We make small automation equipment and sell it through dealers, who want a six-axis bench robot arm for loading machines and handling small parts.
Customers will bolt it to benches and stands indoors, often close to people.

1. Carry 3 kg at the tool flange, gripper included. Reach 532 mm from the shoulder pivot to the wrist centre.
2. Cover at least 280° round the base. The three main axes must reach 130°/s and the three wrist axes 250°/s.
3. Return to a taught point within ±0.05 mm.
4. No motor may be rated above 80 W, which keeps the arm in a lighter safety class for our customers.
5. Weigh less than 30 kg, so that two people can lift it. The fixed base must fit on 200 × 280 mm of bench, connectors apart.
6. Fit our dealers' stands: four M10 bolts on a 150 mm square, and two 6 mm pins 156 mm apart on a line 50 mm in front of the turning axis.
7. Tool flange to ISO 9409-1-31.5-4-M5.
8. Run from our existing controller, which holds the 200 V amplifiers, through one size 16B heavy-duty plug.
9. Stay put when power fails, and let one axis at a time be freed. The three main axes need mechanical stops that hold at full speed with full load.
10. Keep the arm's own wiring inside. Bring two 4 mm air lines and eight signal wires to the forearm. Lead a customer's hose bundle, up to 28 mm thick and tugged with 10 N, past the wrist.
11. Dealers must be able to change wearing parts and any battery on the bench with hand tools.
12. We expect to sell 600 a year. It is a premium product: precision and service sell it, though price is still compared.
13. We are machine builders without a heat-treatment furnace. Special tooling has to pay for itself within two years.

---

**What the stretched arm asks of the shoulder**

The links are 260 mm from shoulder to elbow, then a 30 mm offset and 270 mm to the wrist centre: 260 + √(270² + 30²) = 532 mm. The flange lies another 94 mm out. The payload alone puts 3 × 9.81 × 0.626 = 18 N m on the shoulder. With the arm's own weight I estimate 55 N m, and this load shapes the whole drive.

**Getting 55 N m from 80 W**

An 80 W motor at 3,000 rpm gives only 0.255 N m. For the shoulder I take a longer stack rated at 2,400 rpm, which gives 0.318 N m for the same power. Driving a 120:1 reducer directly, which works as 121:1 here, it would hold 0.318 × 121 × 0.75 = 28.9 N m. That isn't enough, so a 47:24 toothed belt goes in front: 28.9 × 47/24 = 56.6 N m. At 150°/s the motor turns at 25 × 121 × 47/24 = 5,920 rpm, just under its 6,000 limit.

A 52-tooth pulley would hold 63 N m and still allow 137°/s. The faster one is drawn, but its margin rests on estimates: unless weighing and a heat test confirm it, the 52-tooth pulley must go in.

**Reducers without backlash**

At 626 mm, 0.05 mm is about a quarter of an arc minute. A planetary gearbox with 3 arc minutes of play would let the flange wander by 0.5 mm. All six axes therefore get strain wave reducers with their own crossed roller bearings, made to order.

- **Base turn:** 80 W and 120:1 give 23 N m rated and 69 N m peak. The stretched arm carries an estimated 24 J at 200°/s, so it gets there in about 0.2 s.
- **Elbow:** 80 W, a 1.5:1 belt and 100:1 give 29 N m, against an estimated 20 N m.
- **Forearm roll:** 50 W, a 2:1 belt and 50:1 give 12 N m. With the wrist bent square the payload needs 3 × 9.81 × 0.094 = 2.8 N m.
- **Wrist bend:** 50 W, a 1:1 belt and 100:1 are limited by the reducer to 5.4 N m, against the same 2.8 N m and the wrist's own weight.
- **Tool turn:** 30 W and 50:1 are limited by the reducer to 3.5 N m, enough for 3 kg held 119 mm off the axis.

Eight M4 screws on a 77 mm circle carry the shoulder's torque by friction. At 4.5 N m each pulls about 5.6 kN, so they hold 8 × 5,600 × 0.15 × 0.0385 = 259 N m against a 167 N m peak. Their heads press on the casting with 5,600 / 22.6 = 248 MPa, though, above its yield strength of about 200 MPa, so hardened washers must be added.

**Where the motors go**

The base motor stands on its axis inside the turret. Under the roof that carries the reducer there are only 83 mm to the bench, and the motor is 104 mm long. Putting it there would raise the robot by 21 mm or more.

The shoulder and elbow motors lie side by side in a hollow bridge across the lower arm. The roll motor sits low in the elbow, the bend motor crosses the forearm and the tool motor fills the wrist.

**Forks, so that cables have their own side**

A one-sided shoulder would save a bearing, but the shoulder reducer's output is solid and no cable can pass it. The lower arm is therefore a fork. Reducers and belts sit in the far cheek. In the near cheek sits a hollow hub, with a 64 mm bore at the shoulder, which carries a ball bearing. Elbow and wrist follow the same plan.

At the shoulder the harness runs along the axis and takes the turn over 190 mm of free length. At the other joints that it crosses, it bends instead of twisting. It rolls in a U round the base pedestal, winds in flat spirals at elbow and wrist, and forms a coil at the forearm roll. There an acetal tube with a 15 mm bore keeps it off the fast hollow shaft.

**Castings at 600 a year**

The links are A356 sand castings, milled where they mate. Cut from solid, the lower arm would start as a 405 × 156 × 150 mm block of 26 kg, for a link that weighs about 7 kg with its drives. I don't expect pressure dies for every link to pay back at this volume. Castings need draft and cored hollows, and go out for T6 treatment before machining.

The lower arm's two covers are one piece used twice. That makes 1,200 a year, for which I plan a permanent die. The two forearm covers are also one piece, moulded in ABS. Hubs and wrist rings are turned from 6061, and the tool flange from C45, nickel plated. Brackets and plates are laser cut.

**Bought parts and supply**

Motors come with 24 V brakes and absolute encoders. Belts, bearings, seals, urethane buffers and the 72-contact connector set are bought too. A small board behind the connector plate carries the encoders' backup cell. Each brake has its own pair of contacts, so one axis can be freed alone.

**Stops**

Urethane blocks catch the three main axes. Squeezed by half, they take about 6 mJ per mm³.

- **Base:** the dog covers only 14 × 12.5 mm of a block's face. A block 15 mm thick would take 14 × 15 × 12.5 × 0.006 = 16 J there, against 24 J. Mine are 25 mm thick and take 14 × 25 × 12.5 × 0.006 = 26 J. That costs 7° at each end, and still leaves the base 26° to spare.
- **Shoulder, forward:** a block 12 mm wide would take at most 12 × 17 × 14 × 0.006 = 17 J, against an estimated 22 J. A thicker one would need more travel, and beyond half squeeze almost none is left before metal meets metal. So the block is 17 mm wide instead. Dog and striker squeeze 16 mm of that between them: 16 × 17 × 14 × 0.006 = 23 J.
- **Elbow:** the cast ends meet only 8 mm of the blocks' 9 mm width and 9.5 mm of their 10 mm height, so two blocks take 2 × 8 × 7.5 × 9.5 × 0.006 = 6.8 J. At 190°/s the blow would be an estimated 7.8 J, of which the arm's weight gives 20 × 0.068 = 1.4 J. Thicker blocks would let the forearm swing further into the lower arm, so I hold this axis to 160°/s: (7.8 − 1.4) × (160/190)² + 1.4 = 5.9 J.

By these sums each stop takes the blow within half squeeze, the shoulder's and the base's by under a tenth. A motor that is still driving would add up to 69 × 12.5 / 95 = 9 J at the base.

**Hoses past the wrist**

A steel rail beside the forearm ends in a ring with a 32 mm opening. A saddle and an aluminium cross plate carry it. A 10 N sideways tug at the ring, 125 mm below the plate, bends the plate at its screw hole with 1,250 / 12.9 = 97 MPa, about half of its yield strength. At the hole's edge it is nearer 170 MPa, above the alloy's fatigue strength of about 115 MPa, so for repeated tugs the plate must be thicker.

**Assembly and service**

Dowels go into the bare links first, so no press force reaches a reducer bearing. The turret, with its drive, is lowered onto the pedestal and screwed from below. The lower arm slides over the turret. The reducer enters through the far cheek, its output is screwed from the open near side, and the hub closes that side. The upper arm is built on the bench and joined the same way. The harness is laid in the base before the turret comes down, and threaded through the arm after the drives are in.

For service, the shoulder and elbow belts are under the far arm cover, the bend belt is under a forearm cover and the roll belt is under the elbow cap. The harness parts there, so the forearm's half stays threaded. The connector plate comes 150 mm off for the cell. Gauge holes and slots restore each axis's zero.

**Check against the brief**

1. **Payload:** to be tested. With the load's centre at the flange face I estimate 55 N m, against 56.6 N m at an assumed efficiency of 75%. That margin is gone about 50 mm further out, and beyond it the stretched arm can be held only for short periods, unless the 52-tooth pulley goes in. **Reach:** met, 532 mm.
2. **Range:** met, 306° round the base. **Speed:** the gearing allows 150°/s or more on the main axes and 300°/s or more in the wrist. Lifting the stretched, loaded arm at 130°/s takes 55 × 2.27 / 0.75 = 166 W at the motor, though, which an 80 W motor gives only briefly, so speed and heating under load are to be tested.
3. **Repeatability:** to be tested.
4. **Motor power:** met by rating, 80 W at most, but the shoulder motor has a 100 W stack, so its maker must certify the 80 W. **People nearby:** not shown. Nothing in the arm limits the force of a blow, so a risk assessment must set guards or speeds.
5. **Mass:** met at 27 kg. **Base:** met, 178 × 249 mm.
6. **Stand:** met, with 11 mm holes on a 150 mm square and 6 mm pin holes 156 mm apart, 50 mm in front of the axis.
7. **Tool flange:** met, with four M5 on 31.5 mm, a 40 mm spigot and a 20 mm recess.
8. **Plug:** met, with 16 of its contacts left free. **Controller:** open. I still have to ask whether yours has amplifiers to suit, an output for each brake and the encoders' protocol.
9. **Holding:** met while the belts are sound. The shoulder brake holds 1.25 × 0.318 × 121 × 47/24 = 94 N m. On the four belt-driven axes the brake acts through the belt, so a torn belt frees that axis, and the arm can fall on someone. Before the arm is sold, its belts must be shown to bear the hardest stop with a wide margin, and the manual must say when to change them and that nobody may be under the arm unless it is propped. **Stops:** not shown. The sums above give 23 J against 22 J at the shoulder, 26 J against 24 J at the base and 6.8 J against 5.9 J at the elbow, without the motors' push or the shoulder's rear stop. With both worked out, blocks must grow or speeds fall until the margins are clear. The blows are estimates, so the stops are to be tested at full speed and load, the forward shoulder stop and the base stop first.
10. **Wiring, air and signals:** met, with two 4 mm air unions and an 8-pole socket. The outlets face the wrist, so with straight plugs fitted the controller must keep the wrist from bending up beyond 100° of its 120°. **Hose guide:** the opening is met, 32 mm for 28 mm; the tug is to be tested once the cross plate is thicker.
11. **Service:** met by layout for belts and cell. The cable loop in the base needs the turret lifted off; that job is to be tested.
12. **Cost:** not costed; it needs quotes before release.
13. **Tooling and furnace:** heat treatment is bought out; tooling payback is not costed, and must be before die and mould are ordered.

One more hazard stays open. Folded, the forearm lies between the lower arm's cheeks and cannot roll. Only the controller can prevent that collision, and it must be shown to have the interlock.

design.py (build123d, millimetres) builds the pieces and their assembly, and ends with product, the parts list, where each made piece names the folder of its shop programs. Its other words: bodies: what moves as one, the first standing still; joins: how the copies of a body hold; joints: a tree, each at 0 in the pose drawn; couples: gears, screws, belts and cables; order: each copy with the way it comes from, and how far; show: about six seconds of the product at work; stands: false if it is held, hung or bolted down; mounted: what a wall, door or bench holds; yearly: how many are made in a year; spec: the ratings, loads, sizes and flows of such a product; drives: what moves each axis; tools: tool points with their payload; harnesses: wires and cables with their ends, holds and runs, cut to length. Part 1 of 4:

FILE: design.py
"""Six-axis bench robot: 3 kg payload, 532 mm reach. Its axes, from the base out, are S, L, U, R, B and T."""

import math
from collections import namedtuple
from functools import cache

from build123d import *


# ---------------------------------------------------------------- datum planes and hole tables

# kind: "drill", "ream", "ream blind", "tap" (blind), "tap through", "mill" (flat floor), "bore" (H7 with a lead-in), "back" (faced from behind),
# "spot" (spot face), "window" (milled; d is its length, width and corner radius), "long" (a dowel's hole, drawn out along x)
Holes = namedtuple("Holes", "plane spots d depth kind")
CENTRE = [(0, 0)]
PITCH = {3: 0.5, 4: 0.7, 5: 0.8, 6: 1.0, 8: 0.5}  # M8 is the fine thread of the user sockets
CLEAR = {3: 3.4, 4: 4.5, 6: 6.6}
RUN_OUT = 2  # pitches of core hole under a blind thread
LEAD_IN, SPOT_FACE, REAM_STOCK, REAM_RUN_OUT = 0.5, 1.5, 0.2, 1.5
EDGE_BREAK = 0.3  # the mill takes so much off the edges that it has cut on a casting
PLAY = 0.03  # off the diameter of a pilot
DRAFT = 1
SLOPE = math.tan(math.radians(DRAFT))


def top(z, x=0, y=0):
    return Plane((x, y, z), (1, 0, 0), (0, 0, 1))


def under(z, x=0, y=0):
    return Plane((x, y, z), (1, 0, 0), (0, 0, -1))


def far(y, x=0, z=0):
    return Plane((x, y, z), (1, 0, 0), (0, 1, 0))


def near(y, x=0, z=0):
    return Plane((x, -y, z), (1, 0, 0), (0, -1, 0))


def front(x, y=0, z=0):
    return Plane((x, y, z), (0, 1, 0), (1, 0, 0))


def back(x, y=0, z=0):
    return Plane((x, y, z), (0, -1, 0), (-1, 0, 0))


def spun(plane, angle, u=0, v=0):
    """The plane, moved to (u, v) and turned about its normal."""
    return Plane(plane.location * Pos(u, v) * Rot(0, 0, angle))


def polar(r, angle):
    return r * math.cos(math.radians(angle)), r * math.sin(math.radians(angle))


def circle_of(pcd, count, start=None):
    return [polar(pcd / 2, (180 / count if start is None else start) + k * 360 / count) for k in range(count)]


def grid(us, vs):
    return [(u, v) for u in us for v in vs]


# ---------------------------------------------------------------- axes

SHOULDER_Z, ARM_LENGTH, ELBOW_OFFSET, FOREARM_LENGTH, FLANGE_X = 290, 260, 30, 270, 94
POSE = {"S": 0, "L": -85, "U": 30, "R": 19, "B": 84, "T": 0}  # L from upright; U between the two arms
RANGE = {"S": (-153, 153), "L": (-85, 90), "U": (30, 265), "R": (-170, 170), "B": (-120, 120), "T": (-360, 360)}
SPEED = {"S": 200, "L": 150, "U": 160, "R": 300, "B": 300, "T": 420}

BASE = Location()
TURRET = Rot(0, 0, POSE["S"])
ARM = TURRET * Pos(0, 0, SHOULDER_Z) * Rot(0, 90 + POSE["L"], 0)
ELBOW = ARM * Pos(-ARM_LENGTH, 0, 0) * Rot(0, -POSE["U"], 0)
FOREARM = ELBOW * Pos(0, 0, ELBOW_OFFSET) * Rot(POSE["R"], 0, 0)
WRIST = FOREARM * Pos(FOREARM_LENGTH, 0, 0) * Rot(0, POSE["B"], 0)
FLANGE = WRIST * Rot(POSE["T"], 0, 0)

# ---------------------------------------------------------------- drives

# Flat strain wave units with crossed roller bearings. z = 0 is the flange's face on the output side
# They are made to order for the robot: sizes and grams are estimated from units of these sizes, not one catalogue's
Reducer = namedtuple("Reducer", "size ratio od pcd bolts screw flange cover pilot_d pilot out_d out out_pcd out_bolts out_dowel floor shaft_d shaft bore peak grams")
REDUCER = {
    "S": Reducer(25, 120, 110, 102, 8, 4, 8, 6, 94, 8, 85, 20, 77, 8, 4, 6, 20, -3.5, 8, 167, 1750),
    "L": Reducer(25, 120, 110, 102, 8, 4, 8, 6, 94, 8, 85, 20, 77, 8, 4, 6, 14, 11, 0, 167, 1750),
    "U": Reducer(20, 100, 90, 84, 8, 3, 8, 6, 76, 8, 70, 16, 62, 8, 4, 6, 14, 11, 0, 82, 1150),
    "R": Reducer(17, 50, 80, 74, 6, 3, 10, 4, 66, 6, 60, 11, 54, 8, 3, 4, 27, 24, 19, 34, 800),
    "B": Reducer(14, 100, 70, 64, 6, 3, 4, 3, 58, 6, 50, 5, 44, 6, 3, 2, 11, 9, 0, 19, 330),
    "T": Reducer(11, 50, 52, 46, 4, 3, 6, 4, 40, 6, 32, 6, 13, 4, 3, 7, 18, 5.5, 8, 8.3, 200),
}
# One dowel in every bolt circle clocks the joint. The screws' friction carries the torque: at 0.15, half more than the peak or better.
# The dowel is pressed into the bare link, so that no press bears on a crossed roller bearing, and stands out by half of its length
DOWEL_LENGTH = {3: 8, 4: 12, 5: 12}
DOWEL_GRIP = {"aluminium": 0.02, "steel": 0.01}  # the hole that holds it is reamed so much under size
DOWEL_FLOAT = 0.4  # its hole in the reducer is so much longer toward the axis, so that the pilot alone centres the joint
DOWEL_SLIP = 0.02  # and so much wider, so that the reducer slides over the m6 pin by hand

# AC servos with brake and absolute encoder. z = 0 is the mounting face. That of L has the stack of a 100 W motor, and gives 80 W at a lower speed
Servo = namedtuple("Servo", "name watts rpm amps length brake shaft grams")
SERVO_80, SERVO_80_LONG = Servo("80 W", 80, 3000, 0.8, 104, 28, 22, 800), Servo("80 W long", 80, 2400, 1.0, 115, 28, 22, 900)
SERVO_50, SERVO_30 = Servo("50 W", 50, 3000, 0.6, 78, 18, 13, 560), Servo("30 W", 30, 3000, 0.4, 70, 18, 13, 440)
SERVO = {"S": SERVO_80, "L": SERVO_80_LONG, "U": SERVO_80, "R": SERVO_50, "B": SERVO_50, "T": SERVO_30}
SERVO_SIDE, SERVO_PILOT, SERVO_SHOULDER, SERVO_SHAFT, SERVO_SEAT, ENCODER_LENGTH, SOCKET_SPAN = 40, 30, 10, 8, 8.5, 22, 11
SERVO_PCD, SERVO_FLANGE = 46, 6
SERVO_SPOTS, SERVO_SPOTS_BEHIND = circle_of(SERVO_PCD, 2, 45), circle_of(SERVO_PCD, 2, -45)

# A hub is driven by a key to DIN 6885, and drawn against its shaft's shoulder by an end washer and screw in a recess
KEY_WIDTH, KEY_PROUD, KEYWAY_DEPTH = 3, 1.2, 1.4
END_ROOM, END_NIP, END_WASHER_D, END_WASHER_T, END_THREAD = 3, 0.3, 13, 2.5, 7
INPUT_D, INPUT_SHOULDER = {"L": 10, "U": 10, "B": 8}, 0.5
ROLL_SEAT = 25  # the hollow R shaft takes no end screw: its keyed pulley is bonded against the shoulder with retaining compound

# Toothed belts, 3GT, 6 wide: teeth of the driven pulley and of the belt
BELT_PITCH, BELT_WIDTH, BELT_BACK, MOTOR_TEETH = 3, 6, 1.3, 24
BELT = {"L": (47, 95), "U": (36, 115), "R": (48, 75), "B": (24, 92)}
PULLEY_WIDTH, PULLEY_RIM, GROOVE_R, GROOVE_DEPTH, GROOVE_MOUTH, TOOTH_TIP_R = 9, 1, 0.85, 1.14, 2.4, 0.3


def belt_span(axis):
    teeth, length = BELT[axis]
    straight = BELT_PITCH * (length - (teeth + MOTOR_TEETH) / 2)
    return (straight + math.sqrt(straight**2 - 2 * (BELT_PITCH * (teeth - MOTOR_TEETH) / math.pi) ** 2)) / 4


def reach(unit):
    """From a reducer's flange to its output face."""
    return unit.pilot + unit.out


def housing_spots(axis):
    return circle_of(REDUCER[axis].pcd, REDUCER[axis].bolts)


def output_spots(axis):
    return circle_of(REDUCER[axis].out_pcd, REDUCER[axis].out_bolts)


def output_taps(axis):
    unit = REDUCER[axis]
    return Holes(under(-reach(unit)), output_spots(axis), unit.screw, 2 * unit.screw + (0 if axis == "T" else 1.5), "tap through")


def dowel_hole(plane, pcd, d, through):
    return Holes(plane, [(pcd / 2, 0)], d, through or DOWEL_LENGTH[d] / 2 + 1, "ream" if through else "ream blind")


def pressed(holes, metal="aluminium"):
    """A dowel's hole in the piece that holds it."""
    return holes._replace(d=holes.d - DOWEL_GRIP[metal])


def housing_dowel(axis, plane, through=0):
    return dowel_hole(plane, REDUCER[axis].pcd, REDUCER[axis].screw, through)


def output_dowel(axis, plane, through=0):
    return dowel_hole(plane, REDUCER[axis].out_pcd, REDUCER[axis].out_dowel, through)


def input_top(axis):
    """From a reducer's flange to the outer face of its pulley, or to the end of its hub for a motor shaft."""
    unit = REDUCER[axis]
    return unit.flange + unit.cover + unit.shaft


def end_tap(z):
    return Holes(top(z), CENTRE, 3, END_THREAD, "tap")


# Support bearings opposite the reducers: name, bore, outside, width, grams
BEARING = {"L": ("6814", 70, 90, 10, 140), "U": ("6811", 55, 72, 9, 83), "B": ("6809", 45, 58, 7, 40)}
HUB_FLANGE, HUB_BOLTS = 4, 6
WAVE_GAP, WAVE_T, WAVE_WIDTH = 1.5, {"L": 1, "U": 0.8, "B": 0.5}, 2  # a wave washer preloads the sliding outer ring and takes up the fork's tolerance
DATUM_D = 6  # cut with a bearing seat through the wall opposite, so that the pilot behind that wall is bored in line


def seat_depth(axis):
    return BEARING[axis][3] + WAVE_GAP


def hub_spots(axis):
    return circle_of(REDUCER[axis].pcd, HUB_BOLTS)


# Harness brackets
TIE_T, TIE_WIDTH, TIE_FOOT, TIE_BAR, TIE_OFFSET = 1.5, 20, 15, 4, 60
TIE_FORK, TIE_LOW, TIE_TALL, TIE_WRIST = 14, 17, 30, 36
TIE_SPOTS = grid([-10], [-5, 5])

STOP_GAP, STOP_SCREW = 0.5, 6
# An encoder's zero is set with a gauge: a pin through both links (S and B at 0, L at 30 and U at 90 degrees), a key in the slots of both (R at 0),
# or a plate with pins for the holes of tool flange and nose cap (T at 0)
ZERO_D, ZERO_DEPTH, ZERO_SLOT = 3, 5, (6, 3, 1)

# ---------------------------------------------------------------- base

FOOT, FOOT_T, FOOT_HOLES = 172, 12, 150
DRUM_R, DRUM_BORE_R, DRUM_TOP, BASE_FLOOR = 85.5, 77.5, 126, 12
BOX_X, BOX_HALF, BOX_TOP, BOX_STEP, BOX_WALL = -156, 63, 133, 111, 8
LUG_HALF, STOP_R = 20, 95
S_DOG, S_DOG_R, S_BUFFER, S_BUFFER_FLOOR, S_BUFFER_ANGLE, S_BUFFER_BACK, S_POCKET = (14, 18, 14), 94, (17, 25, 16.5), 109, 165, 18, 30
S_BUFFER_SEATS = [spun(spun(top(DRUM_TOP), way * S_BUFFER_ANGLE), 90 + way * 90, STOP_R, way * S_BUFFER_BACK) for way in (1, -1)]
PEDESTAL_R, PEDESTAL_BORE_R = 50, 43
SKIRT_Z, SKIRT_TOP, SKIRT_R = 127, 137, 104
S_UNIT = top(SKIRT_Z - REDUCER["S"].flange)
S_SEAT = S_UNIT.origin.Z - reach(REDUCER["S"])
PEDESTAL_ROOF = S_SEAT - 8 - SPOT_FACE
PANEL, PANEL_W, PANEL_H, PANEL_T = back(BOX_X, 0, 67), 121, 130, 4
PANEL_SPOTS = grid([-54, 54], [-59, 0, 59])
LOOP_R, LOOP_ANGLE, LOOP_LEAD = 55.7, 219, 8  # the harness loop round the pedestal is tied on a tangent, so far from where that touches
BASE_TIE = spun(spun(top(BASE_FLOOR), LOOP_ANGLE + 180), 0, -LOOP_R, LOOP_LEAD)
# The loop rolls in a greased channel: a PVC pipe round the pedestal, and PET liners on the drum's wall, on its floor and under the skirt
SLEEVE_D, SLEEVE_WALL, SLEEVE_H, LINER_T = 110, 4.2, 94, 1  # the turret's bracket and its tie pass over the pipe
LOOP_LINER_R, LOOP_LINER_ANGLE = (55.5, 74.5), 270
DRUM_LINER_Z, DRUM_LINER_H, DRUM_LINER_ANGLE, DRUM_LINER_DOOR = BASE_FLOOR + 3, 109, 358, (76, 88)  # the door to the connector box: degrees, height
FOOT_SPOTS = grid(*[[-FOOT_HOLES / 2, FOOT_HOLES / 2]] * 2)
BASE_HOLES = {
    "floor bolts": Holes(under(0), FOOT_SPOTS, 11, FOOT_T, "drill"),
    "bolt seats": Holes(top(FOOT_T), FOOT_SPOTS, 20, 0.5, "spot"),
    "floor pins": Holes(under(0), grid([50], [-78, 78]), 6, FOOT_T, "ream"),
    "earth bolt": Holes(under(0), [(-56, 77)], 6, FOOT_T, "tap through"),
    "screw seat": Holes(under(PEDESTAL_ROOF), CENTRE, 85, SPOT_FACE, "mill"),
    "output screws": Holes(top(S_SEAT), output_spots("S"), CLEAR[4], 8, "drill"),
    "output pilot": Holes(top(S_SEAT + 3), CENTRE, REDUCER["S"].out_d, 3, "bore"),
    "output dowel": pressed(output_dowel("S", top(S_SEAT), 8)),
    **{f"buffer pocket {k}": Holes(seat, [(0, S_POCKET / 2)], (S_BUFFER[0] + 3, S_POCKET, 3), DRUM_TOP - S_BUFFER_FLOOR, "window") for k, seat in enumerate(S_BUFFER_SEATS, 1)},
    "zero": Holes(top(DRUM_TOP), [(-STOP_R, 0)], STOP_SCREW, ZERO_DEPTH, "ream blind"),
    "bond": Holes(under(0), [(-60, -18)], 4, BASE_FLOOR, "tap through"),
    "bracket": Holes(-BASE_TIE.offset(-BASE_FLOOR), TIE_SPOTS, 3, BASE_FLOOR, "tap through"),
    "panel": Holes(PANEL, PANEL_SPOTS, 4, 8.5, "tap"),
}

# Connector plate, as seen from behind. The cut-out and its four screws are those of a size 16B bulkhead housing.
PLUG_V, PLUG_W, PLUG_H, PLUG_BASE, PLUG_HOOD, GLAND_V = -3, 43, 93, 19, 74, -23
INSERT_W, INSERT_H, SOCKET_H, SOCKET_T = 34, 84, 113, 4
PLUG_SPOTS = grid([-16, 16], [-51.5, 51.5])
PANEL_AIR, PANEL_USER, PANEL_MOUNT = grid([-41, -29], [48]), (41, -37), (43, 42)
AIR_D, USER_D = 5, 8
BOARD_AT, BOARD_W, BOARD_H, BOARD_T, BOARD_LIFT = (-33, -8), 26, 88, 1.6, 8
BOARD_SPOTS, CELL_AT = grid([0], [-40.5, 40.5]), (-3.8, -25)
CELL_HOLES = Holes(top(BOARD_T, *CELL_AT), [(-6, 2.75), (6, 49.25)], 2.65, BOARD_T, "drill")  # those of the AA holder Keystone 2460
PANEL_HOLES = {
    "housing": Holes(top(PANEL_T, 0, PLUG_V), PLUG_SPOTS, 4, PANEL_T, "tap through"),
    "board": Holes(top(PANEL_T, *BOARD_AT), BOARD_SPOTS, 3, PANEL_T, "tap through"),
    "earth": Holes(under(0), [(32, 0)], 4, PANEL_T, "tap through"),
    "air": Holes(top(PANEL_T), PANEL_AIR, AIR_D, PANEL_T, "tap through"),
    "user": Holes(top(PANEL_T), [PANEL_USER], USER_D, PANEL_T, "tap through"),
}

# ---------------------------------------------------------------- turret

COLUMN_HALF, COLUMN_REAR, COLUMN_FRONT, COLUMN_TOP, COLUMN_WALL = 50, -85, 83, 250, 7
HEAD_R, HEAD_HALF, SHELF_R, SHELF_TOP, TURRET_FLOOR = 60, 51, 76, 154, 140
CHEEK_IN, CHEEK_SEAT, CHEEK_OUT = 53, 61, 75
L_SEAT = CHEEK_SEAT - reach(REDUCER["L"])
L_WALL, TRAY_FLOOR = L_SEAT - 8, CHEEK_SEAT + SPOT_FACE
HATCH, HATCH_W, HATCH_H, HATCH_T = back(COLUMN_REAR, 0, 202), 88, 82, 2
HATCH_SPOTS = grid([-38, 38], [-34, 34])
HATCH_WINDOW = 60
TURRET_TIE = spun(spun(under(SKIRT_Z), 180 - LOOP_ANGLE), 0, -LOOP_R, -LOOP_LEAD)
HEAD_TIE = spun(near(-L_WALL, 0, SHOULDER_Z), 130, -10, -16)
ADAPTER_D, ADAPTER_T, ORING_BORE, ORING_CORD = 88, 10, 68, 1.5
ADAPTER_TAPS = Holes(top(REDUCER["S"].flange + REDUCER["S"].cover), circle_of(78, 4, 0), 3, 7, "tap through")
EAR_R, EAR_ANGLES, EAR_IN, EAR_OUT = 71.5, (44, 73, 102), 68, 74
# Forward, a striker cast under the upper ear squeezes the block on the turret's dog. Backward, a block under the bridge meets the turret's shoulder
L_BUFFER, L_REAR_BUFFER = (17, 17, 14), (30, 12, 14)  # length, thickness, height
L_DOG_R, L_DOG_TOP, L_DOG_SIZE, L_ZERO_R, L_ZERO_ANGLE = 75, 66, (16, 17), 73, 30
L_BUFFER_SEAT = spun(far(L_DOG_TOP, -L_BUFFER[1] / 2, SHOULDER_Z - L_DOG_R), -90)
L_DOG = spun(L_BUFFER_SEAT, 0, -0.5, -L_DOG_SIZE[1] / 2)
L_ZERO = spun(spun(far(L_DOG_TOP, 0, SHOULDER_Z), 90 + L_ZERO_ANGLE), 0, L_ZERO_R)
TURRET_HOLES = {
    "reducer pilot": Holes(under(SKIRT_Z), CENTRE, REDUCER["S"].pilot_d, 8, "bore"),
    "adapter way": Holes(under(SKIRT_Z + 8), CENTRE, ADAPTER_D + 2, 11, "mill"),
    "reducer screws": Holes(under(SKIRT_Z), housing_spots("S"), 4, 9.2, "tap"),
    "reducer dowel": pressed(housing_dowel("S", under(SKIRT_Z))),
    "harness way": Holes(under(SKIRT_Z), [(-65, -4)], (24, 32, 10), TURRET_FLOOR - SKIRT_Z + 4, "window"),
    "loop bracket": Holes(TURRET_TIE, TIE_SPOTS, 3, 7.5, "tap"),
    "stop holes": Holes(under(SKIRT_Z), [polar(STOP_R, a) for a in (*range(-135, 136, 30), 173, 187)], STOP_SCREW, 11.5, "tap through"),
    "S zero": Holes(under(SKIRT_Z), [(-STOP_R, 0)], STOP_SCREW, 11.5, "ream"),
    "L zero": Holes(L_ZERO, CENTRE, ZERO_D, ZERO_DEPTH, "ream blind"),
    "output pilot": Holes(far(HEAD_HALF, 0, SHOULDER_Z), CENTRE, REDUCER["L"].out_d, HEAD_HALF - L_SEAT, "bore"),
    "output screws": Holes(far(L_SEAT, 0, SHOULDER_Z), output_spots("L"), CLEAR[4], 8, "drill"),
    "output dowel": pressed(output_dowel("L", far(L_SEAT, 0, SHOULDER_Z), 8)),
    "bond": Holes(far(L_SEAT - 3, 0, SHOULDER_Z), [(8, -20)], 4, 5, "tap through"),
    "head bracket": Holes(-HEAD_TIE.offset(-8), TIE_SPOTS, 3, 8, "tap through"),
    "bearing seat": Holes(near(HEAD_HALF, 0, SHOULDER_Z), CENTRE, BEARING["L"][2], seat_depth("L"), "bore"),
    "access": Holes(near(HEAD_HALF - seat_depth("L"), 0, SHOULDER_Z), CENTRE, 86, 5, "mill"),
    "screw seat": Holes(near(SPOT_FACE - L_WALL, 0, SHOULDER_Z), CENTRE, 85, SPOT_FACE, "mill"),
    "datum": Holes(near(-L_WALL, 0, SHOULDER_Z), CENTRE, DATUM_D, 5, "ream"),
    "hatch": Holes(HATCH, HATCH_SPOTS, 4, 7.2, "tap"),
}

# ---------------------------------------------------------------- lower arm

SHOULDER_R, ELBOW_R, WAIST, ARM_WALL = 65, 56.5, 43, 5
# Outlines as circles (x, z, r) that a band is laid round; a negative radius is a hollow.
ARM_RIM = [(0, 0, SHOULDER_R), (-66, WAIST + 30, -30), (-205, WAIST + 50, -50), (-ARM_LENGTH, 0, ELBOW_R), (-205, -WAIST - 50, -50), (-66, -WAIST - 30, -30)]
ARM_CROWN = [(0, 0, 35), (-60, 179, -150), (-205, 179, -150), (-ARM_LENGTH, 0, 33.5), (-205, -179, -150), (-60, -179, -150)]
ARM_COVER_H, ARM_COVER_LIP, ARM_COVER_WALL = 18, 3, 4
ARM_COVER_SPOTS = [(59.5, 0), *grid([0], [-59.5, 59.5]), *grid([-55, -210], [-38, 38]), *grid([-ARM_LENGTH], [-51, 51]), (-ARM_LENGTH - 51, 0)]
BRIDGE = [(-62, 11, 30), (-70.5, 60, 0), (-93, 60, 0), (-160, 21, 6), (-160, -60, 0), (-92, -60, 0), (-85, -38, 1.5), (-62, -28, 4)]
BRIDGE_ROOM = [(-66.5, 14, 30), (-71, 39, 5), (-119, 39, 5), (-155, 18.5, 3), (-155, -35, 5), (-95, -35, 4), (-66.5, -22, 4)]
L_REAR_SEAT = Plane((-85, 0, -38), (0, 1, 0), (-23, 0, -10)).offset(-3.5)
BACK_PLATE, BACK_PLATE_SIZE, BACK_PLATE_T = under(0.5 - WAIST, -124), (70, 90, 7), 1.5
BACK_SPOTS, BACK_WINDOW = grid([-28, 28], [-38, 38]), (44, 64, 4)  # the window under the L and U motors
LUG_R, LUG_ANGLES, LUG_IN = 63, (55, 154), 64
# A dog on each side of the elbow runs in a rebate of the cheek, whose ends squeeze its pads and stop U before the forearm covers meet the lower arm
U_BUFFER, U_DOG_SIZE, U_DOG_R, U_DOG_TOP, REBATE_R, REBATE_ROOF = (9, 7.5, 10), (9, 12), 55.5, 62.5, 49.5, 4
U_DOG_ANGLE = 180 - sum(RANGE["U"]) / 2
U_DOGS = [spun(spun(face(U_DOG_TOP), way * U_DOG_ANGLE), 0, U_DOG_R) for face, way in ((near, 1), (far, -1))]
COVER_RELIEF = (-192, -133, 5)  # from, to and depth of the bevels that keep the cheeks off the forearm covers at the elbow's stop
L_MOTOR, U_MOTOR = far(CHEEK_SEAT, -belt_span("L")), far(CHEEK_SEAT, belt_span("U") - ARM_LENGTH)
MOTOR_WINDOW = ((L_MOTOR.origin.X + U_MOTOR.origin.X) / 2, 89, 43)  # x, length, height
PLATE_W, PLATE_H, PLATE_T, PLATE_TRAVEL = 41, 64, 4, 2.5
PLATE_SPOTS = grid([-11, 11], [-25.5, 25.5])
ARM_TIES = [spun(near(TRAY_FLOOR), -90, -70, 22), spun(near(TRAY_FLOOR), -105, -180, 15)]


def cheek_holes(name, face, spots):
    holes = {f"{name} cover": Holes(face(CHEEK_OUT), ARM_COVER_SPOTS, 4, 8, "tap")}
    for axis, x in (("L", 0), ("U", -ARM_LENGTH)):
        unit, wall = REDUCER[axis], CHEEK_SEAT - CHEEK_IN
        holes[f"{name} {axis} seat"] = Holes(face(CHEEK_OUT, x), CENTRE, unit.od + 1, CHEEK_OUT - CHEEK_SEAT, "mill")
        holes[f"{name} {axis} pilot"] = Holes(face(CHEEK_SEAT, x), CENTRE, unit.pilot_d, wall + 0.5, "bore")
        holes[f"{name} {axis} screws"] = Holes(face(CHEEK_SEAT, x), spots(axis), unit.screw, wall, "tap through")
        if face is far:
            holes[f"{axis} dowel"] = pressed(housing_dowel(axis, far(CHEEK_SEAT, x), wall))
    return holes


ARM_HOLES = {
    **cheek_holes("far", far, housing_spots),
    **cheek_holes("near", near, hub_spots),
    "motor seats": Holes(far(TRAY_FLOOR), [(m.origin.X, 0) for m in (L_MOTOR, U_MOTOR)], 74, SPOT_FACE, "mill"),
    "motor window": Holes(far(TRAY_FLOOR), [(MOTOR_WINDOW[0], 0)], (*MOTOR_WINDOW[1:], 4), 9, "window"),
    "L plate": Holes(L_MOTOR, PLATE_SPOTS, 4, 9, "tap"),
    "U plate": Holes(U_MOTOR, PLATE_SPOTS, 4, 9, "tap"),
    "shoulder stops": Holes(far(EAR_OUT), [polar(EAR_R, way * a) for a in EAR_ANGLES for way in (1, -1)][:-1], STOP_SCREW, EAR_OUT - EAR_IN, "tap through"),
    "striker": Holes(far(EAR_OUT), [polar(EAR_R, -EAR_ANGLES[-1])], STOP_SCREW, EAR_OUT - L_DOG_TOP + L_BUFFER[2], "tap through"),
    "zeros": Holes(far(EAR_OUT), [(L_ZERO_R, 0), (-ARM_LENGTH - LUG_R, 0)], ZERO_D, EAR_OUT - LUG_IN, "ream"),
    "elbow stops": Holes(near(EAR_OUT, -ARM_LENGTH), [polar(LUG_R, a) for a in LUG_ANGLES], STOP_SCREW, EAR_OUT - LUG_IN, "tap through"),
    "back seat": Holes(BACK_PLATE.offset(2), CENTRE, (BACK_PLATE_SIZE[0] + 20, BACK_PLATE_SIZE[1] + 1, 7), 2, "window"),
    "back window": Holes(BACK_PLATE, CENTRE, BACK_WINDOW, 8.5, "window"),
    "back plate": Holes(BACK_PLATE, BACK_SPOTS, 4, 9, "tap through"),
    "bond": Holes(near(TRAY_FLOOR), [(-175, -20)], 4, 9.5, "tap through"),
    "shoulder bracket": Holes(ARM_TIES[0], TIE_SPOTS, 3, 5.8, "tap"),
    "elbow bracket": Holes(ARM_TIES[1], TIE_SPOTS, 3, 9.5, "tap through"),
}

# ---------------------------------------------------------------- elbow

# Sections: x, half width, bottom, top, lower and upper corner radius.
ELBOW_ROWS = [(-55, 44, -58, 70, 20, 24), (-42, 48, -59, 79, 20, 27), (-15, 50, -60, 85, 20, 30), (14, 50, -59, 84, 20, 32),
              (34, 50, -49, 82, 30, 38), (47, 50, -33, 80, 43, 45), (55, 50, -22, 80, 48, 48)]
CAP_ROWS = [ELBOW_ROWS[0], (-60, 43, -57, 66, 20, 24), (-65, 42, -56, 58, 20, 22), (-72, 40, -53, 53, 20, 21), (-79, 37, -44, 47, 18, 19), (-84, 31, -33, 35, 14, 15)]
CAP_ROOM = [(-52, 39, -53, 56, 15, 18), (-69, 36, -49, 49, 14, 16), (-80, 28, -32, 33, 11, 12)]
ELBOW_REAR, ELBOW_FRONT, ELBOW_WALL, ELBOW_ROOM_END, ELBOW_BOSS_R = ELBOW_ROWS[0][0], ELBOW_ROWS[-1][0], 5, 35, 41
EYE_SPOTS, EYE_D, EYE_TOP = [(-21, -22), (36, -22), (36, 22)], 17, 89
CAP_SPOTS, CAP_LIP = [*grid([-32, 32], [58]), *grid([-33, 33], [-47])], 4
U_SEAT = CHEEK_SEAT - reach(REDUCER["U"])
U_WALL = U_SEAT - 6
R_UNIT = back(ELBOW_FRONT, 0, ELBOW_OFFSET)
R_MOTOR = spun(front(9.5, 0, ELBOW_OFFSET - belt_span("R")), 90)
# The R motor's bracket slides on three posts, which are faced in one cut, square to the R axis
R_POSTS, R_POST_SPOTS, R_POST_D = back(R_MOTOR.origin.X + PLATE_T), [(-15, 58), (15, 58), (25, -38.5)], 11
# Under its two upper screws a stay keeps the guard tube from turning; both harnesses are tied to the stay's shelf
STAY, STAY_TIES, STAY_TAB = Plane((R_MOTOR.origin.X, 0, 14.5), (0, 0, -1), (-1, 0, 0)), {"tube": (0, 28), "elbow": (27, 33)}, 4
# The offset bracket reaches out through the U hub, and ends in the drum of the elbow's spiral
ELBOW_TIE = Plane((R_MOTOR.origin.X, -20, 13), (0, 0, 1), (-1, 0, 0))
ELBOW_BOND = back(-47, 33, 32)
RING_D, RING_T, RING_GRIP, SEAL_T = 100, 14.5, 9, 4
ROLL_STOP_R, ROLL_STOP_D, ROLL_PLAY, ROLL_GROOVE, ROLL_OVERRUN = 45, 5, 1, 5, 2  # a pin in the forearm's neck runs in a groove of the ring
ELBOW_HOLES = {
    "reducer room": Holes(-R_UNIT, CENTRE, REDUCER["R"].od + 1, REDUCER["R"].flange, "mill"),
    "reducer pilot": Holes(-R_UNIT.offset(REDUCER["R"].flange), CENTRE, REDUCER["R"].pilot_d, REDUCER["R"].cover + 0.5, "bore"),
    "reducer screws": Holes(-R_UNIT.offset(REDUCER["R"].flange), housing_spots("R"), 3, 7, "tap"),
    "reducer dowel": pressed(housing_dowel("R", -R_UNIT.offset(REDUCER["R"].flange))),
    "output pilot": Holes(far(HEAD_HALF), CENTRE, REDUCER["U"].out_d, HEAD_HALF - U_SEAT, "bore"),
    "output screws": Holes(far(U_SEAT), output_spots("U"), CLEAR[3], 6, "drill"),
    "output dowel": pressed(output_dowel("U", far(U_SEAT), 6)),
    "zero": Holes(far(HEAD_HALF), [(0, -LUG_R)], ZERO_D, ZERO_DEPTH, "ream blind"),
    "motor bracket": Holes(R_POSTS, R_POST_SPOTS, 4, 9.5, "tap"),
    "bearing seat": Holes(near(HEAD_HALF), CENTRE, BEARING["U"][2], seat_depth("U"), "bore"),
    "access": Holes(near(HEAD_HALF - seat_depth("U")), CENTRE, 69, 5, "mill"),
    "screw seat": Holes(near(SPOT_FACE - U_WALL), CENTRE, 69, SPOT_FACE, "mill"),
    "datum": Holes(near(-U_WALL), CENTRE, DATUM_D, 8, "ream"),
    "cap": Holes(back(ELBOW_REAR), CAP_SPOTS, 4, 7.5, "tap"),
    "bond": Holes(ELBOW_BOND, CENTRE, 4, 7, "tap"),
    "lifting eyes": Holes(top(EYE_TOP), EYE_SPOTS, 6, 14, "tap"),  # for eye bolts DIN 580 M6
}

# ---------------------------------------------------------------- forearm

FORE_REAR, FORE_HALF, FORE_TOP, FORK_X, FORK_HALF, NECK_X = 101, 41.5, 47.5, 200, 35.5, 70
FORE_RIM = [(273, 0, 45), (205, 7.5, 40), (FORE_REAR + 7, 40.5, 7), (FORE_REAR + 7, -40.5, 7), (205, -7.5, 40)]
FORE_CROWN = [(272, 0, 27), (205, 7.5, 22), (FORE_REAR + 23, 23.5, 6), (FORE_REAR + 23, -23.5, 6), (205, -7.5, 22)]
FORE_COVER_H, FORE_COVER_LIP, FORE_COVER_WALL = 20, 3, 2.5
FORE_COVER_FILLET = FORE_COVER_WALL / 2  # in the corners of the screw recesses, and where they meet the shell inside
FORE_COVER_SPOTS = [(313, 0), *grid([209], [-42.5, 42.5]), *grid([FORE_REAR + 6], [-41.5, 41.5])]
R_SEAT = ELBOW_FRONT + reach(REDUCER["R"])
GUARD_SEAT, BUNG_D, BUNG_WALL = 38, 62, 5
B_UNIT, B_MOTOR = far(FORE_HALF, FOREARM_LENGTH), far(FORE_HALF, FOREARM_LENGTH - belt_span("B"))
FORE_WINDOW = (153, 74, 66)  # x, length, height
B_ZERO_R = 38
FORE_TIE, FORK_TIE = spun(near(-FORK_HALF), 0, 144, -25), spun(near(FORE_HALF), 90, 183, -27)
# The roll coil lies round the front end of the guard tube, its core, which stands still with the elbow; its other end is tied in the forearm.
# R winds it to 3.1 turns of radius 21 and unwinds it to 2.2 of radius 30, so that it bends and doesn't twist
GUARD, CORE_D, CORE_END, CORE_FLAT = front(R_SEAT, 0, ELBOW_OFFSET), 26, FORE_TIE.origin.X - TIE_T - 0.3 - R_SEAT, 18
CORE_CHEEK = (60, 28, 31)  # diameter, back and front of the disc that keeps the coil out of the neck
COIL_REAR, COIL_FRONT = (R_SEAT + CORE_CHEEK[1], CORE_FLAT + 5.5, 180), (FORE_TIE.origin.X - TIE_T - 5.1, 22, 1140)  # x, radius and angle of its two ties, with R at 0
COIL_LEAN = 12  # the front tie points the coil so many degrees toward the core, so that it leaves the tie without a kink when wound tight
B_WINDOW = (SERVO_SIDE + 5, SERVO_SIDE + 2, 4)
HOOD_AT, HOOD_LENGTH, HOOD_HALF = top(FORE_TOP, 114), 64, 29
HOOD_ROWS = [(0, 7, 10), (12, 8, 17), (28, 9, 24), (45, 9, 25), (HOOD_LENGTH, 9, 25)]  # x, height of the side, height of the ridge
HOOD_ROOM = [(13, 10), (30, 20), (HOOD_LENGTH + 1, 21)]
HOOD_SPOTS, HOOD_GRIP = [(6, 0), (49, 24.5)], 6
# The outlets face the wrist: with straight plugs in them, the controller keeps B above -100 degrees.
OUTLET_T, OUTLET_SPOTS, OUTLET_AIR, OUTLET_USER = 4, grid([-24], [5]) + grid([24], [5]), grid([-12.5, 12.5], [10]), (0, 14)

# Hose guide. Paths are the undersides of its strips, as (x, z) on the forearm.
GUIDE_Y, GUIDE_W, GUIDE_T = -68.5, 12, 3
RAIL_PATH = [(100, 41), (118, 41), (135, 35), (196, 50.5), (241, 50.5), (251, -7)]
SPACER, SPACER_SPOTS, POST_H = (14, GUIDE_W, 15), grid([-4, 4], [0]), 18  # screws from both ends of a spacer stop 1 short of each other
SADDLE_Z = RAIL_PATH[0][1] + GUIDE_T + SPACER[2]
SADDLE_ENDS, SADDLE_SPOTS = [(108, GUIDE_Y), (115, 59)], grid([108], [-10, 10])
CROSS_T, CROSS_SPOTS, POSTS = 3, grid([191], [-29, 29]), [(204, 53), (210, 70)]
CLAMP_AT, CLAMP, CLAMP_SPOTS = (213, GUIDE_Y), (22, GUIDE_W, 4), grid([-6, 6], [0])
GUIDE_RING_AT, GUIDE_RING_OD, GUIDE_RING_ID, GUIDE_RING_RISE = 29, 44, 32, 8
BRACE_AT, BLOCK_AT, LEG_SPAN, LEG_SCREWS = 8, 30, (27, 132), (39, 113)  # distances along the rail's legs

FOREARM_HOLES = {
    "output pilot": Holes(back(NECK_X), CENTRE, REDUCER["R"].out_d, R_SEAT - NECK_X, "bore"),
    "guard seat": Holes(back(R_SEAT), CENTRE, GUARD_SEAT, 8, "mill"),
    "screw seat": Holes(back(R_SEAT + 6), CENTRE, 62, 4, "back"),
    "output screws": Holes(back(R_SEAT), output_spots("R"), CLEAR[3], 6, "drill"),
    "output dowel": pressed(output_dowel("R", back(R_SEAT), 6)),
    "stop pin": pressed(Holes(back(NECK_X), [(0, -ROLL_STOP_R)], ROLL_STOP_D, DOWEL_LENGTH[ROLL_STOP_D] - ROLL_GROOVE, "ream blind")),
    "R zero": Holes(spun(back(NECK_X), 90), [(RING_D / 2 + 1, 0)], ZERO_SLOT, ZERO_DEPTH, "window"),
    "B zero": Holes(B_UNIT, [(0, -B_ZERO_R)], ZERO_D, 6, "ream"),
    "motor window": Holes(B_MOTOR, CENTRE, B_WINDOW, 6, "window"),
    "reducer dowel": pressed(housing_dowel("B", B_UNIT, 6)),
    "bond": Holes(far(FORE_HALF), [(117, -28)], 4, 6, "tap through"),
    "fork bracket": Holes(FORK_TIE, TIE_SPOTS, 3, 6, "tap through"),
    "reducer pilot": Holes(B_UNIT, CENTRE, REDUCER["B"].pilot_d, 6.5, "bore"),
    "reducer screws": Holes(B_UNIT, housing_spots("B"), 3, 6, "tap through"),
    "motor plate": Holes(B_MOTOR, PLATE_SPOTS, 4, 6, "tap through"),
    "bracket": Holes(-FORE_TIE.offset(-6), TIE_SPOTS, 3, 6, "tap through"),
    "far cover": Holes(far(FORE_HALF), FORE_COVER_SPOTS[:3], 4, 6, "tap through"),
    "far cover, rear": Holes(far(FORE_HALF), FORE_COVER_SPOTS[3:], 4, 6.5, "tap"),
    "hub pilot": Holes(near(FORE_HALF, FOREARM_LENGTH), CENTRE, REDUCER["B"].pilot_d, 6.5, "bore"),
    "hub screws": Holes(near(FORE_HALF, FOREARM_LENGTH), hub_spots("B"), 3, 6, "tap through"),
    "near cover": Holes(near(FORE_HALF), FORE_COVER_SPOTS[:3], 4, 6, "tap through"),
    "near cover, rear": Holes(near(FORE_HALF), FORE_COVER_SPOTS[3:], 4, 6.5, "tap"),
    "hose way": Holes(top(FORE_TOP), [(148, 0)], 36, 7.5, "mill"),
    "hood": Holes(HOOD_AT, HOOD_SPOTS, 3, 6.5, "tap through"),
    "saddle": Holes(top(FORE_TOP), SADDLE_SPOTS, 3, 12.5, "tap through"),
    "cross plate": Holes(top(FORE_TOP), CROSS_SPOTS, 3, 9.5, "tap through"),
}

# ---------------------------------------------------------------- wrist

WRIST_R, WRIST_HALF, WRIST_FRONT, NOSE_D, NOSE_FRONT, NOSE_PILOT, NOSE_CAP_T = 44, 34, 48, 67, 82, 54, 5
B_SEAT = FORE_HALF - reach(REDUCER["B"])
B_WALL, WRIST_CORE = B_SEAT - 6, 45
NOSE_PCD = 60.5
NOSE_SPOTS = circle_of(NOSE_PCD, 4, 0)
# Tool flange to ISO 9409-1-31.5-4-M5. Its pilot stands 7 proud of the nose cap.
FLANGE_D, FLANGE_T, FLANGE_RECESS, FLANGE_PCD, FLANGE_SEAL_D = 40, 16, 20, 31.5, 47
T_UNIT = back(FLANGE_X - FLANGE_T - reach(REDUCER["T"]))
T_MOTOR = spun(front(WRIST_FRONT - 2), 180)
T_MOTOR_TIE = spun(front(SERVO_SIDE / 2, 0, -34), 90)  # on the side of the motor's brake, inside the hub
WRIST_TIE = Plane(T_MOTOR.location * T_MOTOR_TIE.location)
WRIST_HOLES = {
    "output pilot": Holes(far(WRIST_HALF), CENTRE, REDUCER["B"].out_d, WRIST_HALF - B_SEAT, "bore"),
    "output screws": Holes(far(B_SEAT), output_spots("B"), CLEAR[3], 6, "drill"),
    "output dowel": pressed(output_dowel("B", far(B_SEAT), 6)),
    "zero": Holes(far(WRIST_HALF), FOREARM_HOLES["B zero"].spots, ZERO_D, ZERO_DEPTH, "ream blind"),
    "bearing seat": Holes(near(WRIST_HALF), CENTRE, BEARING["B"][2], seat_depth("B"), "bore"),
    "access": Holes(near(WRIST_HALF - seat_depth("B")), CENTRE, 55, 5, "mill"),
    "screw seat": Holes(near(SPOT_FACE - B_WALL), CENTRE, 54, SPOT_FACE, "mill"),
    "datum": Holes(near(-B_WALL), CENTRE, DATUM_D, 12, "ream"),
    "nose pilot": Holes(front(WRIST_FRONT), CENTRE, NOSE_PILOT, 13, "bore"),
    "motor way": Holes(front(WRIST_FRONT - 13), CENTRE, 49.5, 9, "mill"),
    "nose dowel": dowel_hole(spun(front(WRIST_FRONT), 45), NOSE_PCD, 3, 0),
    "nose screws": Holes(front(WRIST_FRONT), NOSE_SPOTS, 3, 10, "tap"),
}

# ---------------------------------------------------------------- modelling aids


def contour(circles, inset=0.0):
    """The face inside a band laid anticlockwise round circles (x, y, r)."""
    rounds = [(Vector(x, y), r - inset) for x, y, r in circles]
    pairs = list(zip(rounds, rounds[1:] + rounds[:1]))
    normals, edges = [], []
    for (a, ra), (b, rb) in pairs:
        along, lean = (b - a).normalized(), (ra - rb) / (b - a).length
        normals.append(along * lean + Vector(along.Y, -along.X) * math.sqrt(1 - lean**2))
    for k, ((a, ra), (b, rb)) in enumerate(pairs):
        come, go = normals[k - 1], normals[k]
        if ra:
            edges.append(Edge.make_tangent_arc(a + come * ra, Vector(-come.Y, come.X), a + go * ra))
        edges.append(Edge.make_line(a + go * ra, b + go * rb))
    return Face(Wire(edges))


def rounded(corners):
    """A polygon through corners (x, y, radius), anticlockwise."""
    points, circles = [Vector(x, y) for x, y, _ in corners], []
    for k, (_, _, r) in enumerate(corners):
        a, b = (points[k - 1] - points[k]).normalized(), (points[(k + 1) % len(points)] - points[k]).normalized()
        sine = b.cross(a).Z
        centre = points[k] + (a + b) * (r / abs(sine) if r else 0)
        circles.append((centre.X, centre.Y, math.copysign(r, sine)))
    return contour(circles)


def oblong(x0, x1, y0, y1, r):
    return rounded([(x0, y0, r), (x1, y0, r), (x1, y1, r), (x0, y1, r)])


def prism(plane, face, length, taper=0):
    way = plane.z_dir * length
    return Solid.extrude_taper(plane * face, way, taper) if taper else Solid.extrude(plane * face, way)


def rod(plane, d, length):
    return Solid.make_cylinder(d / 2, length, plane)


def disc(d, x=0, y=0):
    return Face(Wire.make_circle(d / 2, top(0, x, y)))


def slab(face, half, edge=0, taper=DRAFT):
    """A side view (x, z), drawn out to both sides of the parting plane with draft."""
    with BuildPart() as part:
        add(prism(Plane.XZ, face, half, taper))
        if edge:
            fillet(part.faces().sort_by(Axis.Y)[0].edges(), edge)
        mirror(about=Plane.XZ)
    return part.part


def roof(plane, size=150):
    """What stands above a face that falls away with draft to both sides of the parting plane, y = 0."""
    fall, out, across = size * SLOPE, plane.z_dir, Vector(0, size, 0)
    along = out.cross(across)
    corners = [Vector(), across - out * fall, across + out * 20, out * 20 - across, -across - out * fall]
    return Solid.extrude(Face(Wire.make_polygon([plane.origin - along + c for c in corners])), along * 2)


def hull(rows, wall=0, ruled=False):
    """A loft along x through sections with round corners, ridged above and below for draft."""
    wires = []
    for x, half, z0, z1, r0, r1 in rows:
        half, z0, z1, r0, r1 = half - wall, z0 + wall, z1 - wall, r0 - wall, r1 - wall
        fall = 1.5 * half * SLOPE
        corners = [(0, z0, 0), (half, z0 + fall, r0), (half, z1 - fall, r1), (0, z1, 0), (-half, z1 - fall, r1), (-half, z0 + fall, r0)]
        wires.append(front(x) * rounded(corners).outer_wire())
    return Solid.make_loft(wires, ruled)


def dome(rim, crown, levels):
    """A loft from a rim toward a crown, through levels (height, share of the way, inset)."""
    between = lambda share: [tuple(p + (q - p) * share for p, q in zip(a, b)) for a, b in zip(rim, crown)]
    return Solid.make_loft([top(z) * contour(between(share), inset).outer_wire() for z, share, inset in levels])


def notches(plane, spots, angles, d, draft):
    """Recesses for screw heads, each open toward a cover's rim."""
    notch = contour([(0, 0, d / 2), (14, 0, d / 2 + 5)])
    return [prism(spun(plane, angle, *spot), notch, 26, -draft) for spot, angle in zip(spots, angles)]


def chamfered(profile):
    """A turned profile (r, z) in which a third number breaks that corner."""
    points = []
    for k, (r, z, *size) in enumerate(profile):
        for other in (profile[k - 1], profile[(k + 1) % len(profile)]) if size else [None]:
            step = (Vector(*other[:2]) - Vector(r, z)).normalized() * size[0] if size else Vector()
            points.append((r + step.X, z + step.Y))
    return points


def turned(profile):
    with BuildPart() as part:
        with BuildSketch(Plane.XZ):
            Polygon(*chamfered(profile), align=None)
        revolve(axis=Axis.Z)
    return part.part


def strip(path, t, width):
    """Sheet bent along a path (x, z) of its underside, with an inner radius of one thickness."""
    points = [Vector(*p) for p in path]
    ways = [(b - a).normalized() for a, b in zip(points, points[1:])]
    lower, upper = [], []
    for k, p in enumerate(points):
        a, b = ways[max(k - 1, 0)], ways[min(k, len(ways) - 1)]
        q = p + Vector(-a.Y - b.Y, a.X + b.X) * (t / (1 + a.dot(b)))
        radii = (0, 0) if a is b else (2 * t, t) if a.cross(b).Z > 0 else (t, 2 * t)
        lower.append((p.X, p.Y, radii[0]))
        upper.append((q.X, q.Y, radii[1]))
    return prism(near(-width / 2), rounded(lower + upper[::-1]), width)


def on_strip(path, leg, distance):
    """The plane of a strip's underside, so far along that leg."""
    a, b = (Vector(x, 0, z) for x, z in path[leg:leg + 2])
    way = (b - a).normalized()
    return Plane(a + way * distance, way, (-way.Z, 0, way.X))


def centred(length, width, r):
    return oblong(-length / 2, length / 2, -width / 2, width / 2, r)

def hole_shape(d, depth, kind):
    if kind == "window":
        return prism(under(0), centred(*d), depth)
    if kind == "long":
        return prism(under(0), contour([(way * DOWEL_FLOAT / 2, 0, (d + DOWEL_SLIP) / 2) for way in (1, -1)]), depth)
    wall = [(d / 2, 0), (d / 2, -depth), (0, -depth)]
    if kind == "bore":
        wall[:1] = [(d / 2 + LEAD_IN, 0), (d / 2, -LEAD_IN)]
    if kind in ("tap", "ream blind"):
        core, end = ((d - PITCH[d]) / 2, depth + RUN_OUT * PITCH[d]) if kind == "tap" else (round(d - REAM_STOCK, 1) / 2, depth + REAM_RUN_OUT)
        wall[2:] = [(core, -depth), (core, -end), (0, -end - core * math.tan(math.radians(20)))]
    return turned([(0, 0), *wall][::-1])


def machine(*tables):
    """Cuts holes into the part that is being built."""
    for plane, spots, *sizes in tables:
        tool = hole_shape(*sizes)
        add([plane.location * Pos(u, v) * tool for u, v in spots], mode=Mode.SUBTRACT)


def pierced(spots, d, t):
    return Holes(top(t), spots, d, t, "drill")


# ---------------------------------------------------------------- castings


def base_foot():
    above = [(DRUM_R - 0.5, FOOT_T, 3), (FOOT, FOOT_T, 0), (FOOT, 2 * FOOT_T, 0), (DRUM_R - 0.5, 2 * FOOT_T, 0)]
    with BuildPart() as part:
        add(prism(Plane.XY, oblong(-FOOT / 2, FOOT / 2, -FOOT / 2, FOOT / 2, 11), FOOT_T + 5, DRAFT))
        add(prism(Plane.XY, oblong(-26, 26, -FOOT / 2 - 3, FOOT / 2 + 3, 2), FOOT_T + 5, DRAFT))
        add(prism(Plane.XY, oblong(0, FOOT / 2 + 3, -26, 26, 2), FOOT_T + 5, DRAFT))
        revolve(Plane.XZ * rounded(above), Axis.Z, mode=Mode.SUBTRACT)
    return part.part


@cache
def base_outside():
    side = [(-40, 54, 0), (-80, 54, 5), (-90, BOX_HALF, 9), (BOX_X - 10, BOX_HALF, 0)]
    above = [(BOX_X - 30, BOX_TOP, 0), (-115, BOX_TOP, 8), (-102, BOX_STEP, 5), (100, BOX_STEP, 0), (100, 150, 0), (BOX_X - 30, 150, 0)]
    with BuildPart() as part:
        add(prism(Plane.XY, rounded(side + [(x, -y, r) for x, y, r in side[::-1]]), BOX_TOP + 5, DRAFT))
        add(prism(near(-100), rounded(above), 200), mode=Mode.SUBTRACT)
        split(bisect_by=front(BOX_X))
        fillet([e for e in part.edges() if e.bounding_box().min.Z > BOX_STEP - 1 and e.center().X > BOX_X + 1 and e.bounding_box().size.X > 0.01], 4)
        add(prism(Plane.XY, disc(2 * DRUM_R + 0.2), DRUM_TOP, DRAFT))
        fillet(part.edges(Select.NEW), 3)
        add(prism(top(BOX_STEP - 5), oblong(-118, -70, -LUG_HALF, LUG_HALF, 3), DRUM_TOP - BOX_STEP + 5, DRAFT))
        add(base_foot())
    return part.part


def base_window():
    """The opening behind the connector plate"""
    right = [(0, -56.5, 0), (48, -55.5, 5), (48, 56, 5), (0, 57, 0)]
    return rounded(right + [(-u, v, r) for u, v, r in right[-2:0:-1]])


@cache
def base_room():
    """The gap round the pedestal in which the harness rolls, and the connector box"""
    ring = [(0, S_SEAT + 3, 0), (PEDESTAL_R, S_SEAT + 3, 2), (PEDESTAL_R, BASE_FLOOR, 3), (DRUM_BORE_R, BASE_FLOOR, 3), (DRUM_BORE_R, DRUM_TOP + 3, 0), (0, DRUM_TOP + 3, 0)]
    box = [(BOX_X + 8, BASE_FLOOR, 4), (-92, BASE_FLOOR, 4), (-92, BOX_STEP - BOX_WALL, 4), (-106, BOX_STEP - BOX_WALL, 8), (-119, BOX_TOP - BOX_WALL, 4),
           (BOX_X + 8, BOX_TOP - BOX_WALL, 4)]
    with BuildPart() as part:
        revolve(Plane.XZ * rounded(ring), Axis.Z)
        add(slab(rounded(box), BOX_HALF - BOX_WALL - 1, 3, 0))
        add(prism(front(-98), oblong(-45, 45, BASE_FLOOR + 1, BOX_STEP - 9, 8), 45))
        add([rod(spun(PANEL.offset(-14), 0, u * 1.04, v * 1.02), 14, 14) for u, v in PANEL_SPOTS], mode=Mode.SUBTRACT)
        add(prism(PANEL.offset(-12), base_window(), 12))
    return part.part


def pedestal_room():
    """Open from below, for the screws of the S reducer"""
    return turned([(0, 0), (PEDESTAL_BORE_R, 0), (PEDESTAL_BORE_R, PEDESTAL_ROOF), (0, PEDESTAL_ROOF)])


def make_base():
    with BuildPart() as part:
        add(base_outside())
        add([base_room(), pedestal_room()], mode=Mode.SUBTRACT)
        machine(*BASE_HOLES.values())
    return part.part


def column_side(inset):
    foot = SKIRT_Z + 4 if not inset else TURRET_FLOOR - inset
    return contour([(HEAD_R - 9, foot + 10, 10), (0, SHOULDER_Z, HEAD_R), (-HEAD_R - 13, COLUMN_TOP + 14, -12), (COLUMN_REAR + 10, COLUMN_TOP - 12, 12),
                    (COLUMN_REAR + 8, foot + 10, 10)], inset)


def belly_side(inset):
    return contour([(20, 110, 24), (COLUMN_FRONT - 24, 110, 24), (COLUMN_FRONT - 30, 195, 30), (25, 231, 30)], inset)


def cast_dog(plane, size, height):
    return prism(-plane, centred(*size, 1), height, -DRAFT)


def skirt_dog():
    return Pos(S_DOG_R, 0) * centred(*S_DOG[:2], 2)


@cache
def turret_outside():
    shelf = [(0, SKIRT_TOP - 3, 0), (SHELF_R + 7, SKIRT_TOP - 3, 0), (SHELF_R, SKIRT_TOP + 1, 4), (SHELF_R - 2, SHELF_TOP - 3, 10), (30, SHELF_TOP + 4, 0), (0, SHELF_TOP + 4, 0)]
    with BuildPart() as part:
        add(turned([(0, SKIRT_Z), (SKIRT_R, SKIRT_Z), (SKIRT_R, SKIRT_TOP + 2, 3.8), (0, SKIRT_TOP + 2)]))
        add(roof(top(SKIRT_TOP + 1.2)), mode=Mode.SUBTRACT)  # draft on the skirt
        revolve(Plane.XZ * rounded(shelf), Axis.Z)
        add(slab(column_side(0), COLUMN_HALF, 5) + slab(belly_side(0), COLUMN_HALF, 18).split(top(SKIRT_Z + 2)))
        fillet(part.edges(Select.NEW), 3)
        add(rod(far(-HEAD_HALF, 0, SHOULDER_Z), 2 * HEAD_R - 14, 2 * HEAD_HALF))
        add([cast_dog(L_DOG, L_DOG_SIZE, L_DOG_TOP - COLUMN_HALF + 1), prism(-L_ZERO, disc(9), L_DOG_TOP - COLUMN_HALF + 1, -2 * DRAFT)])
        add(prism(HATCH, oblong(-70, 70, -HATCH_H / 2 - 2, 70, 0), 5), mode=Mode.SUBTRACT)
    return part.part


@cache
def turret_room():
    """Holds the S motor and the rising harness"""
    with BuildPart() as part:
        add(slab(column_side(COLUMN_WALL + 1), COLUMN_HALF - COLUMN_WALL, 2.5, 0))
        add(slab(belly_side(COLUMN_WALL + 1), COLUMN_HALF - COLUMN_WALL - 1, 12, 0).split(top(TURRET_FLOOR + 1)))
        add([rod(far(L_WALL - SPOT_FACE, 0, SHOULDER_Z), 2 * HEAD_R - 12, 40), rod(near(HEAD_HALF - seat_depth("L") - 3.5, 0, SHOULDER_Z), 2 * HEAD_R - 12, 20)], mode=Mode.SUBTRACT)
        add([prism(spun(HATCH.offset(-12), 0, u * 1.15, v), oblong(-11, 11, -6, 6, 5), 12) for u, v in HATCH_SPOTS], mode=Mode.SUBTRACT)
        add(rod(HATCH.offset(-10), HATCH_WINDOW, 10))
    return part.part


def turret_relief():
    """The L reducer bears only round its bolt circle"""
    return prism(-far(L_SEAT + 3, 0, SHOULDER_Z), disc(66), 6, 20)


def make_turret():
    with BuildPart() as part:
        add(turret_outside())
        add(prism(under(SKIRT_Z), skirt_dog(), S_DOG[2]))
        add(turret_room(), mode=Mode.SUBTRACT)
        machine(*TURRET_HOLES.values())
        add(turret_relief(), mode=Mode.SUBTRACT)
    return part.part


ARM_BLOCK = (-ARM_LENGTH - 90, 95, -95, 95, 10)


def arm_forks():
    """The two gaps between the cheeks, either side of the bridge."""
    start, end, depth = COVER_RELIEF
    bevel = [(CHEEK_IN - 1, WAIST - depth - 1, 0), (CHEEK_IN + depth + 2, WAIST + 2, 0), (CHEEK_IN - 1, WAIST + 2, 0)]
    with BuildPart() as part:
        add(prism(front(start), rounded(bevel), end - start))
        mirror(about=Plane.XZ)
        add(slab(oblong(*ARM_BLOCK), CHEEK_IN))
        add(slab(rounded(BRIDGE), CHEEK_OUT, 0, 0), mode=Mode.SUBTRACT)
    return part.part


def dog_rebates():
    """The way of the elbow's dogs along the cheeks"""
    end = [spun(Plane.XY, U_DOG_ANGLE + RANGE["U"][0] - STOP_GAP).from_local_coords((r, -U_DOG_SIZE[1] / 2 - U_BUFFER[1])) for r in (30, 80)]
    with BuildSketch() as rebate:
        Polygon((0, 0), *end, (-80, 80), (-80, 0), align=None)
        mirror(about=Plane.XZ)
        Circle(REBATE_R, mode=Mode.SUBTRACT)
    return [prism(face(CHEEK_IN, -ARM_LENGTH), rebate.face(), LUG_IN - CHEEK_IN) for face in (far, near)]


@cache
def arm_outside():
    first, last = EAR_ANGLES[0], EAR_ANGLES[-1]
    lugs = [contour([(*polar(45, a - 18), 6), (*polar(LUG_R, a), 7), (*polar(45, a + 18), 6)]) for a in LUG_ANGLES]
    with BuildSketch() as ear:
        add(contour([(*polar(50, first - 12), 8), (*polar(EAR_R, first), 6), (*polar(EAR_R + 20, (first + last) / 2), 6), (*polar(EAR_R, last), 6), (*polar(50, last + 12), 8)]))
        Circle(EAR_R + 6.5, mode=Mode.INTERSECT)
    with BuildPart() as upper_ear:
        add(prism(near(-EAR_OUT), ear.face(), EAR_OUT - L_DOG_TOP + L_BUFFER[2], -DRAFT))
        add(prism(near(-L_DOG_TOP), oblong(-22, 0, 60, L_DOG_R + L_BUFFER[0] / 2, 7), L_BUFFER[2], -DRAFT))  # widens the striker to the whole block
        add(prism(spun(near(-EAR_IN), STOP_GAP), oblong(-L_BUFFER[1] / 2, 90, 0, 90, 0), 20), mode=Mode.SUBTRACT)  # leaves the striker
    with BuildPart() as part:
        add([upper_ear.part, mirror(upper_ear.part.split(far(EAR_IN)), Plane.XY, mode=Mode.PRIVATE)])
        add([prism(near(LUG_IN, -ARM_LENGTH), lug, EAR_OUT - LUG_IN, DRAFT) for lug in lugs])
        for start, end, y in ((0, L_ZERO_R + 4, EAR_IN), (-ARM_LENGTH - LUG_R - 4.5, -ARM_LENGTH, LUG_IN)):  # tabs for the zero pins
            add(prism(far(y), oblong(start, end, -6, 6, 3), EAR_OUT - y, DRAFT))
        add(slab(contour(ARM_RIM, -CHEEK_OUT * SLOPE), CHEEK_OUT) - arm_forks() - dog_rebates())
        add(rod(near(-CHEEK_IN), 2 * HEAD_R, 2), mode=Mode.SUBTRACT)
    return part.part


def arm_tray():
    """The hollow of a cheek, inside its rim and screw bosses."""
    with BuildSketch() as tray:
        add(contour(ARM_RIM, ARM_WALL - 0.5))
        with Locations(*ARM_COVER_SPOTS):
            Circle(4.8, mode=Mode.SUBTRACT)
    return tray.face()
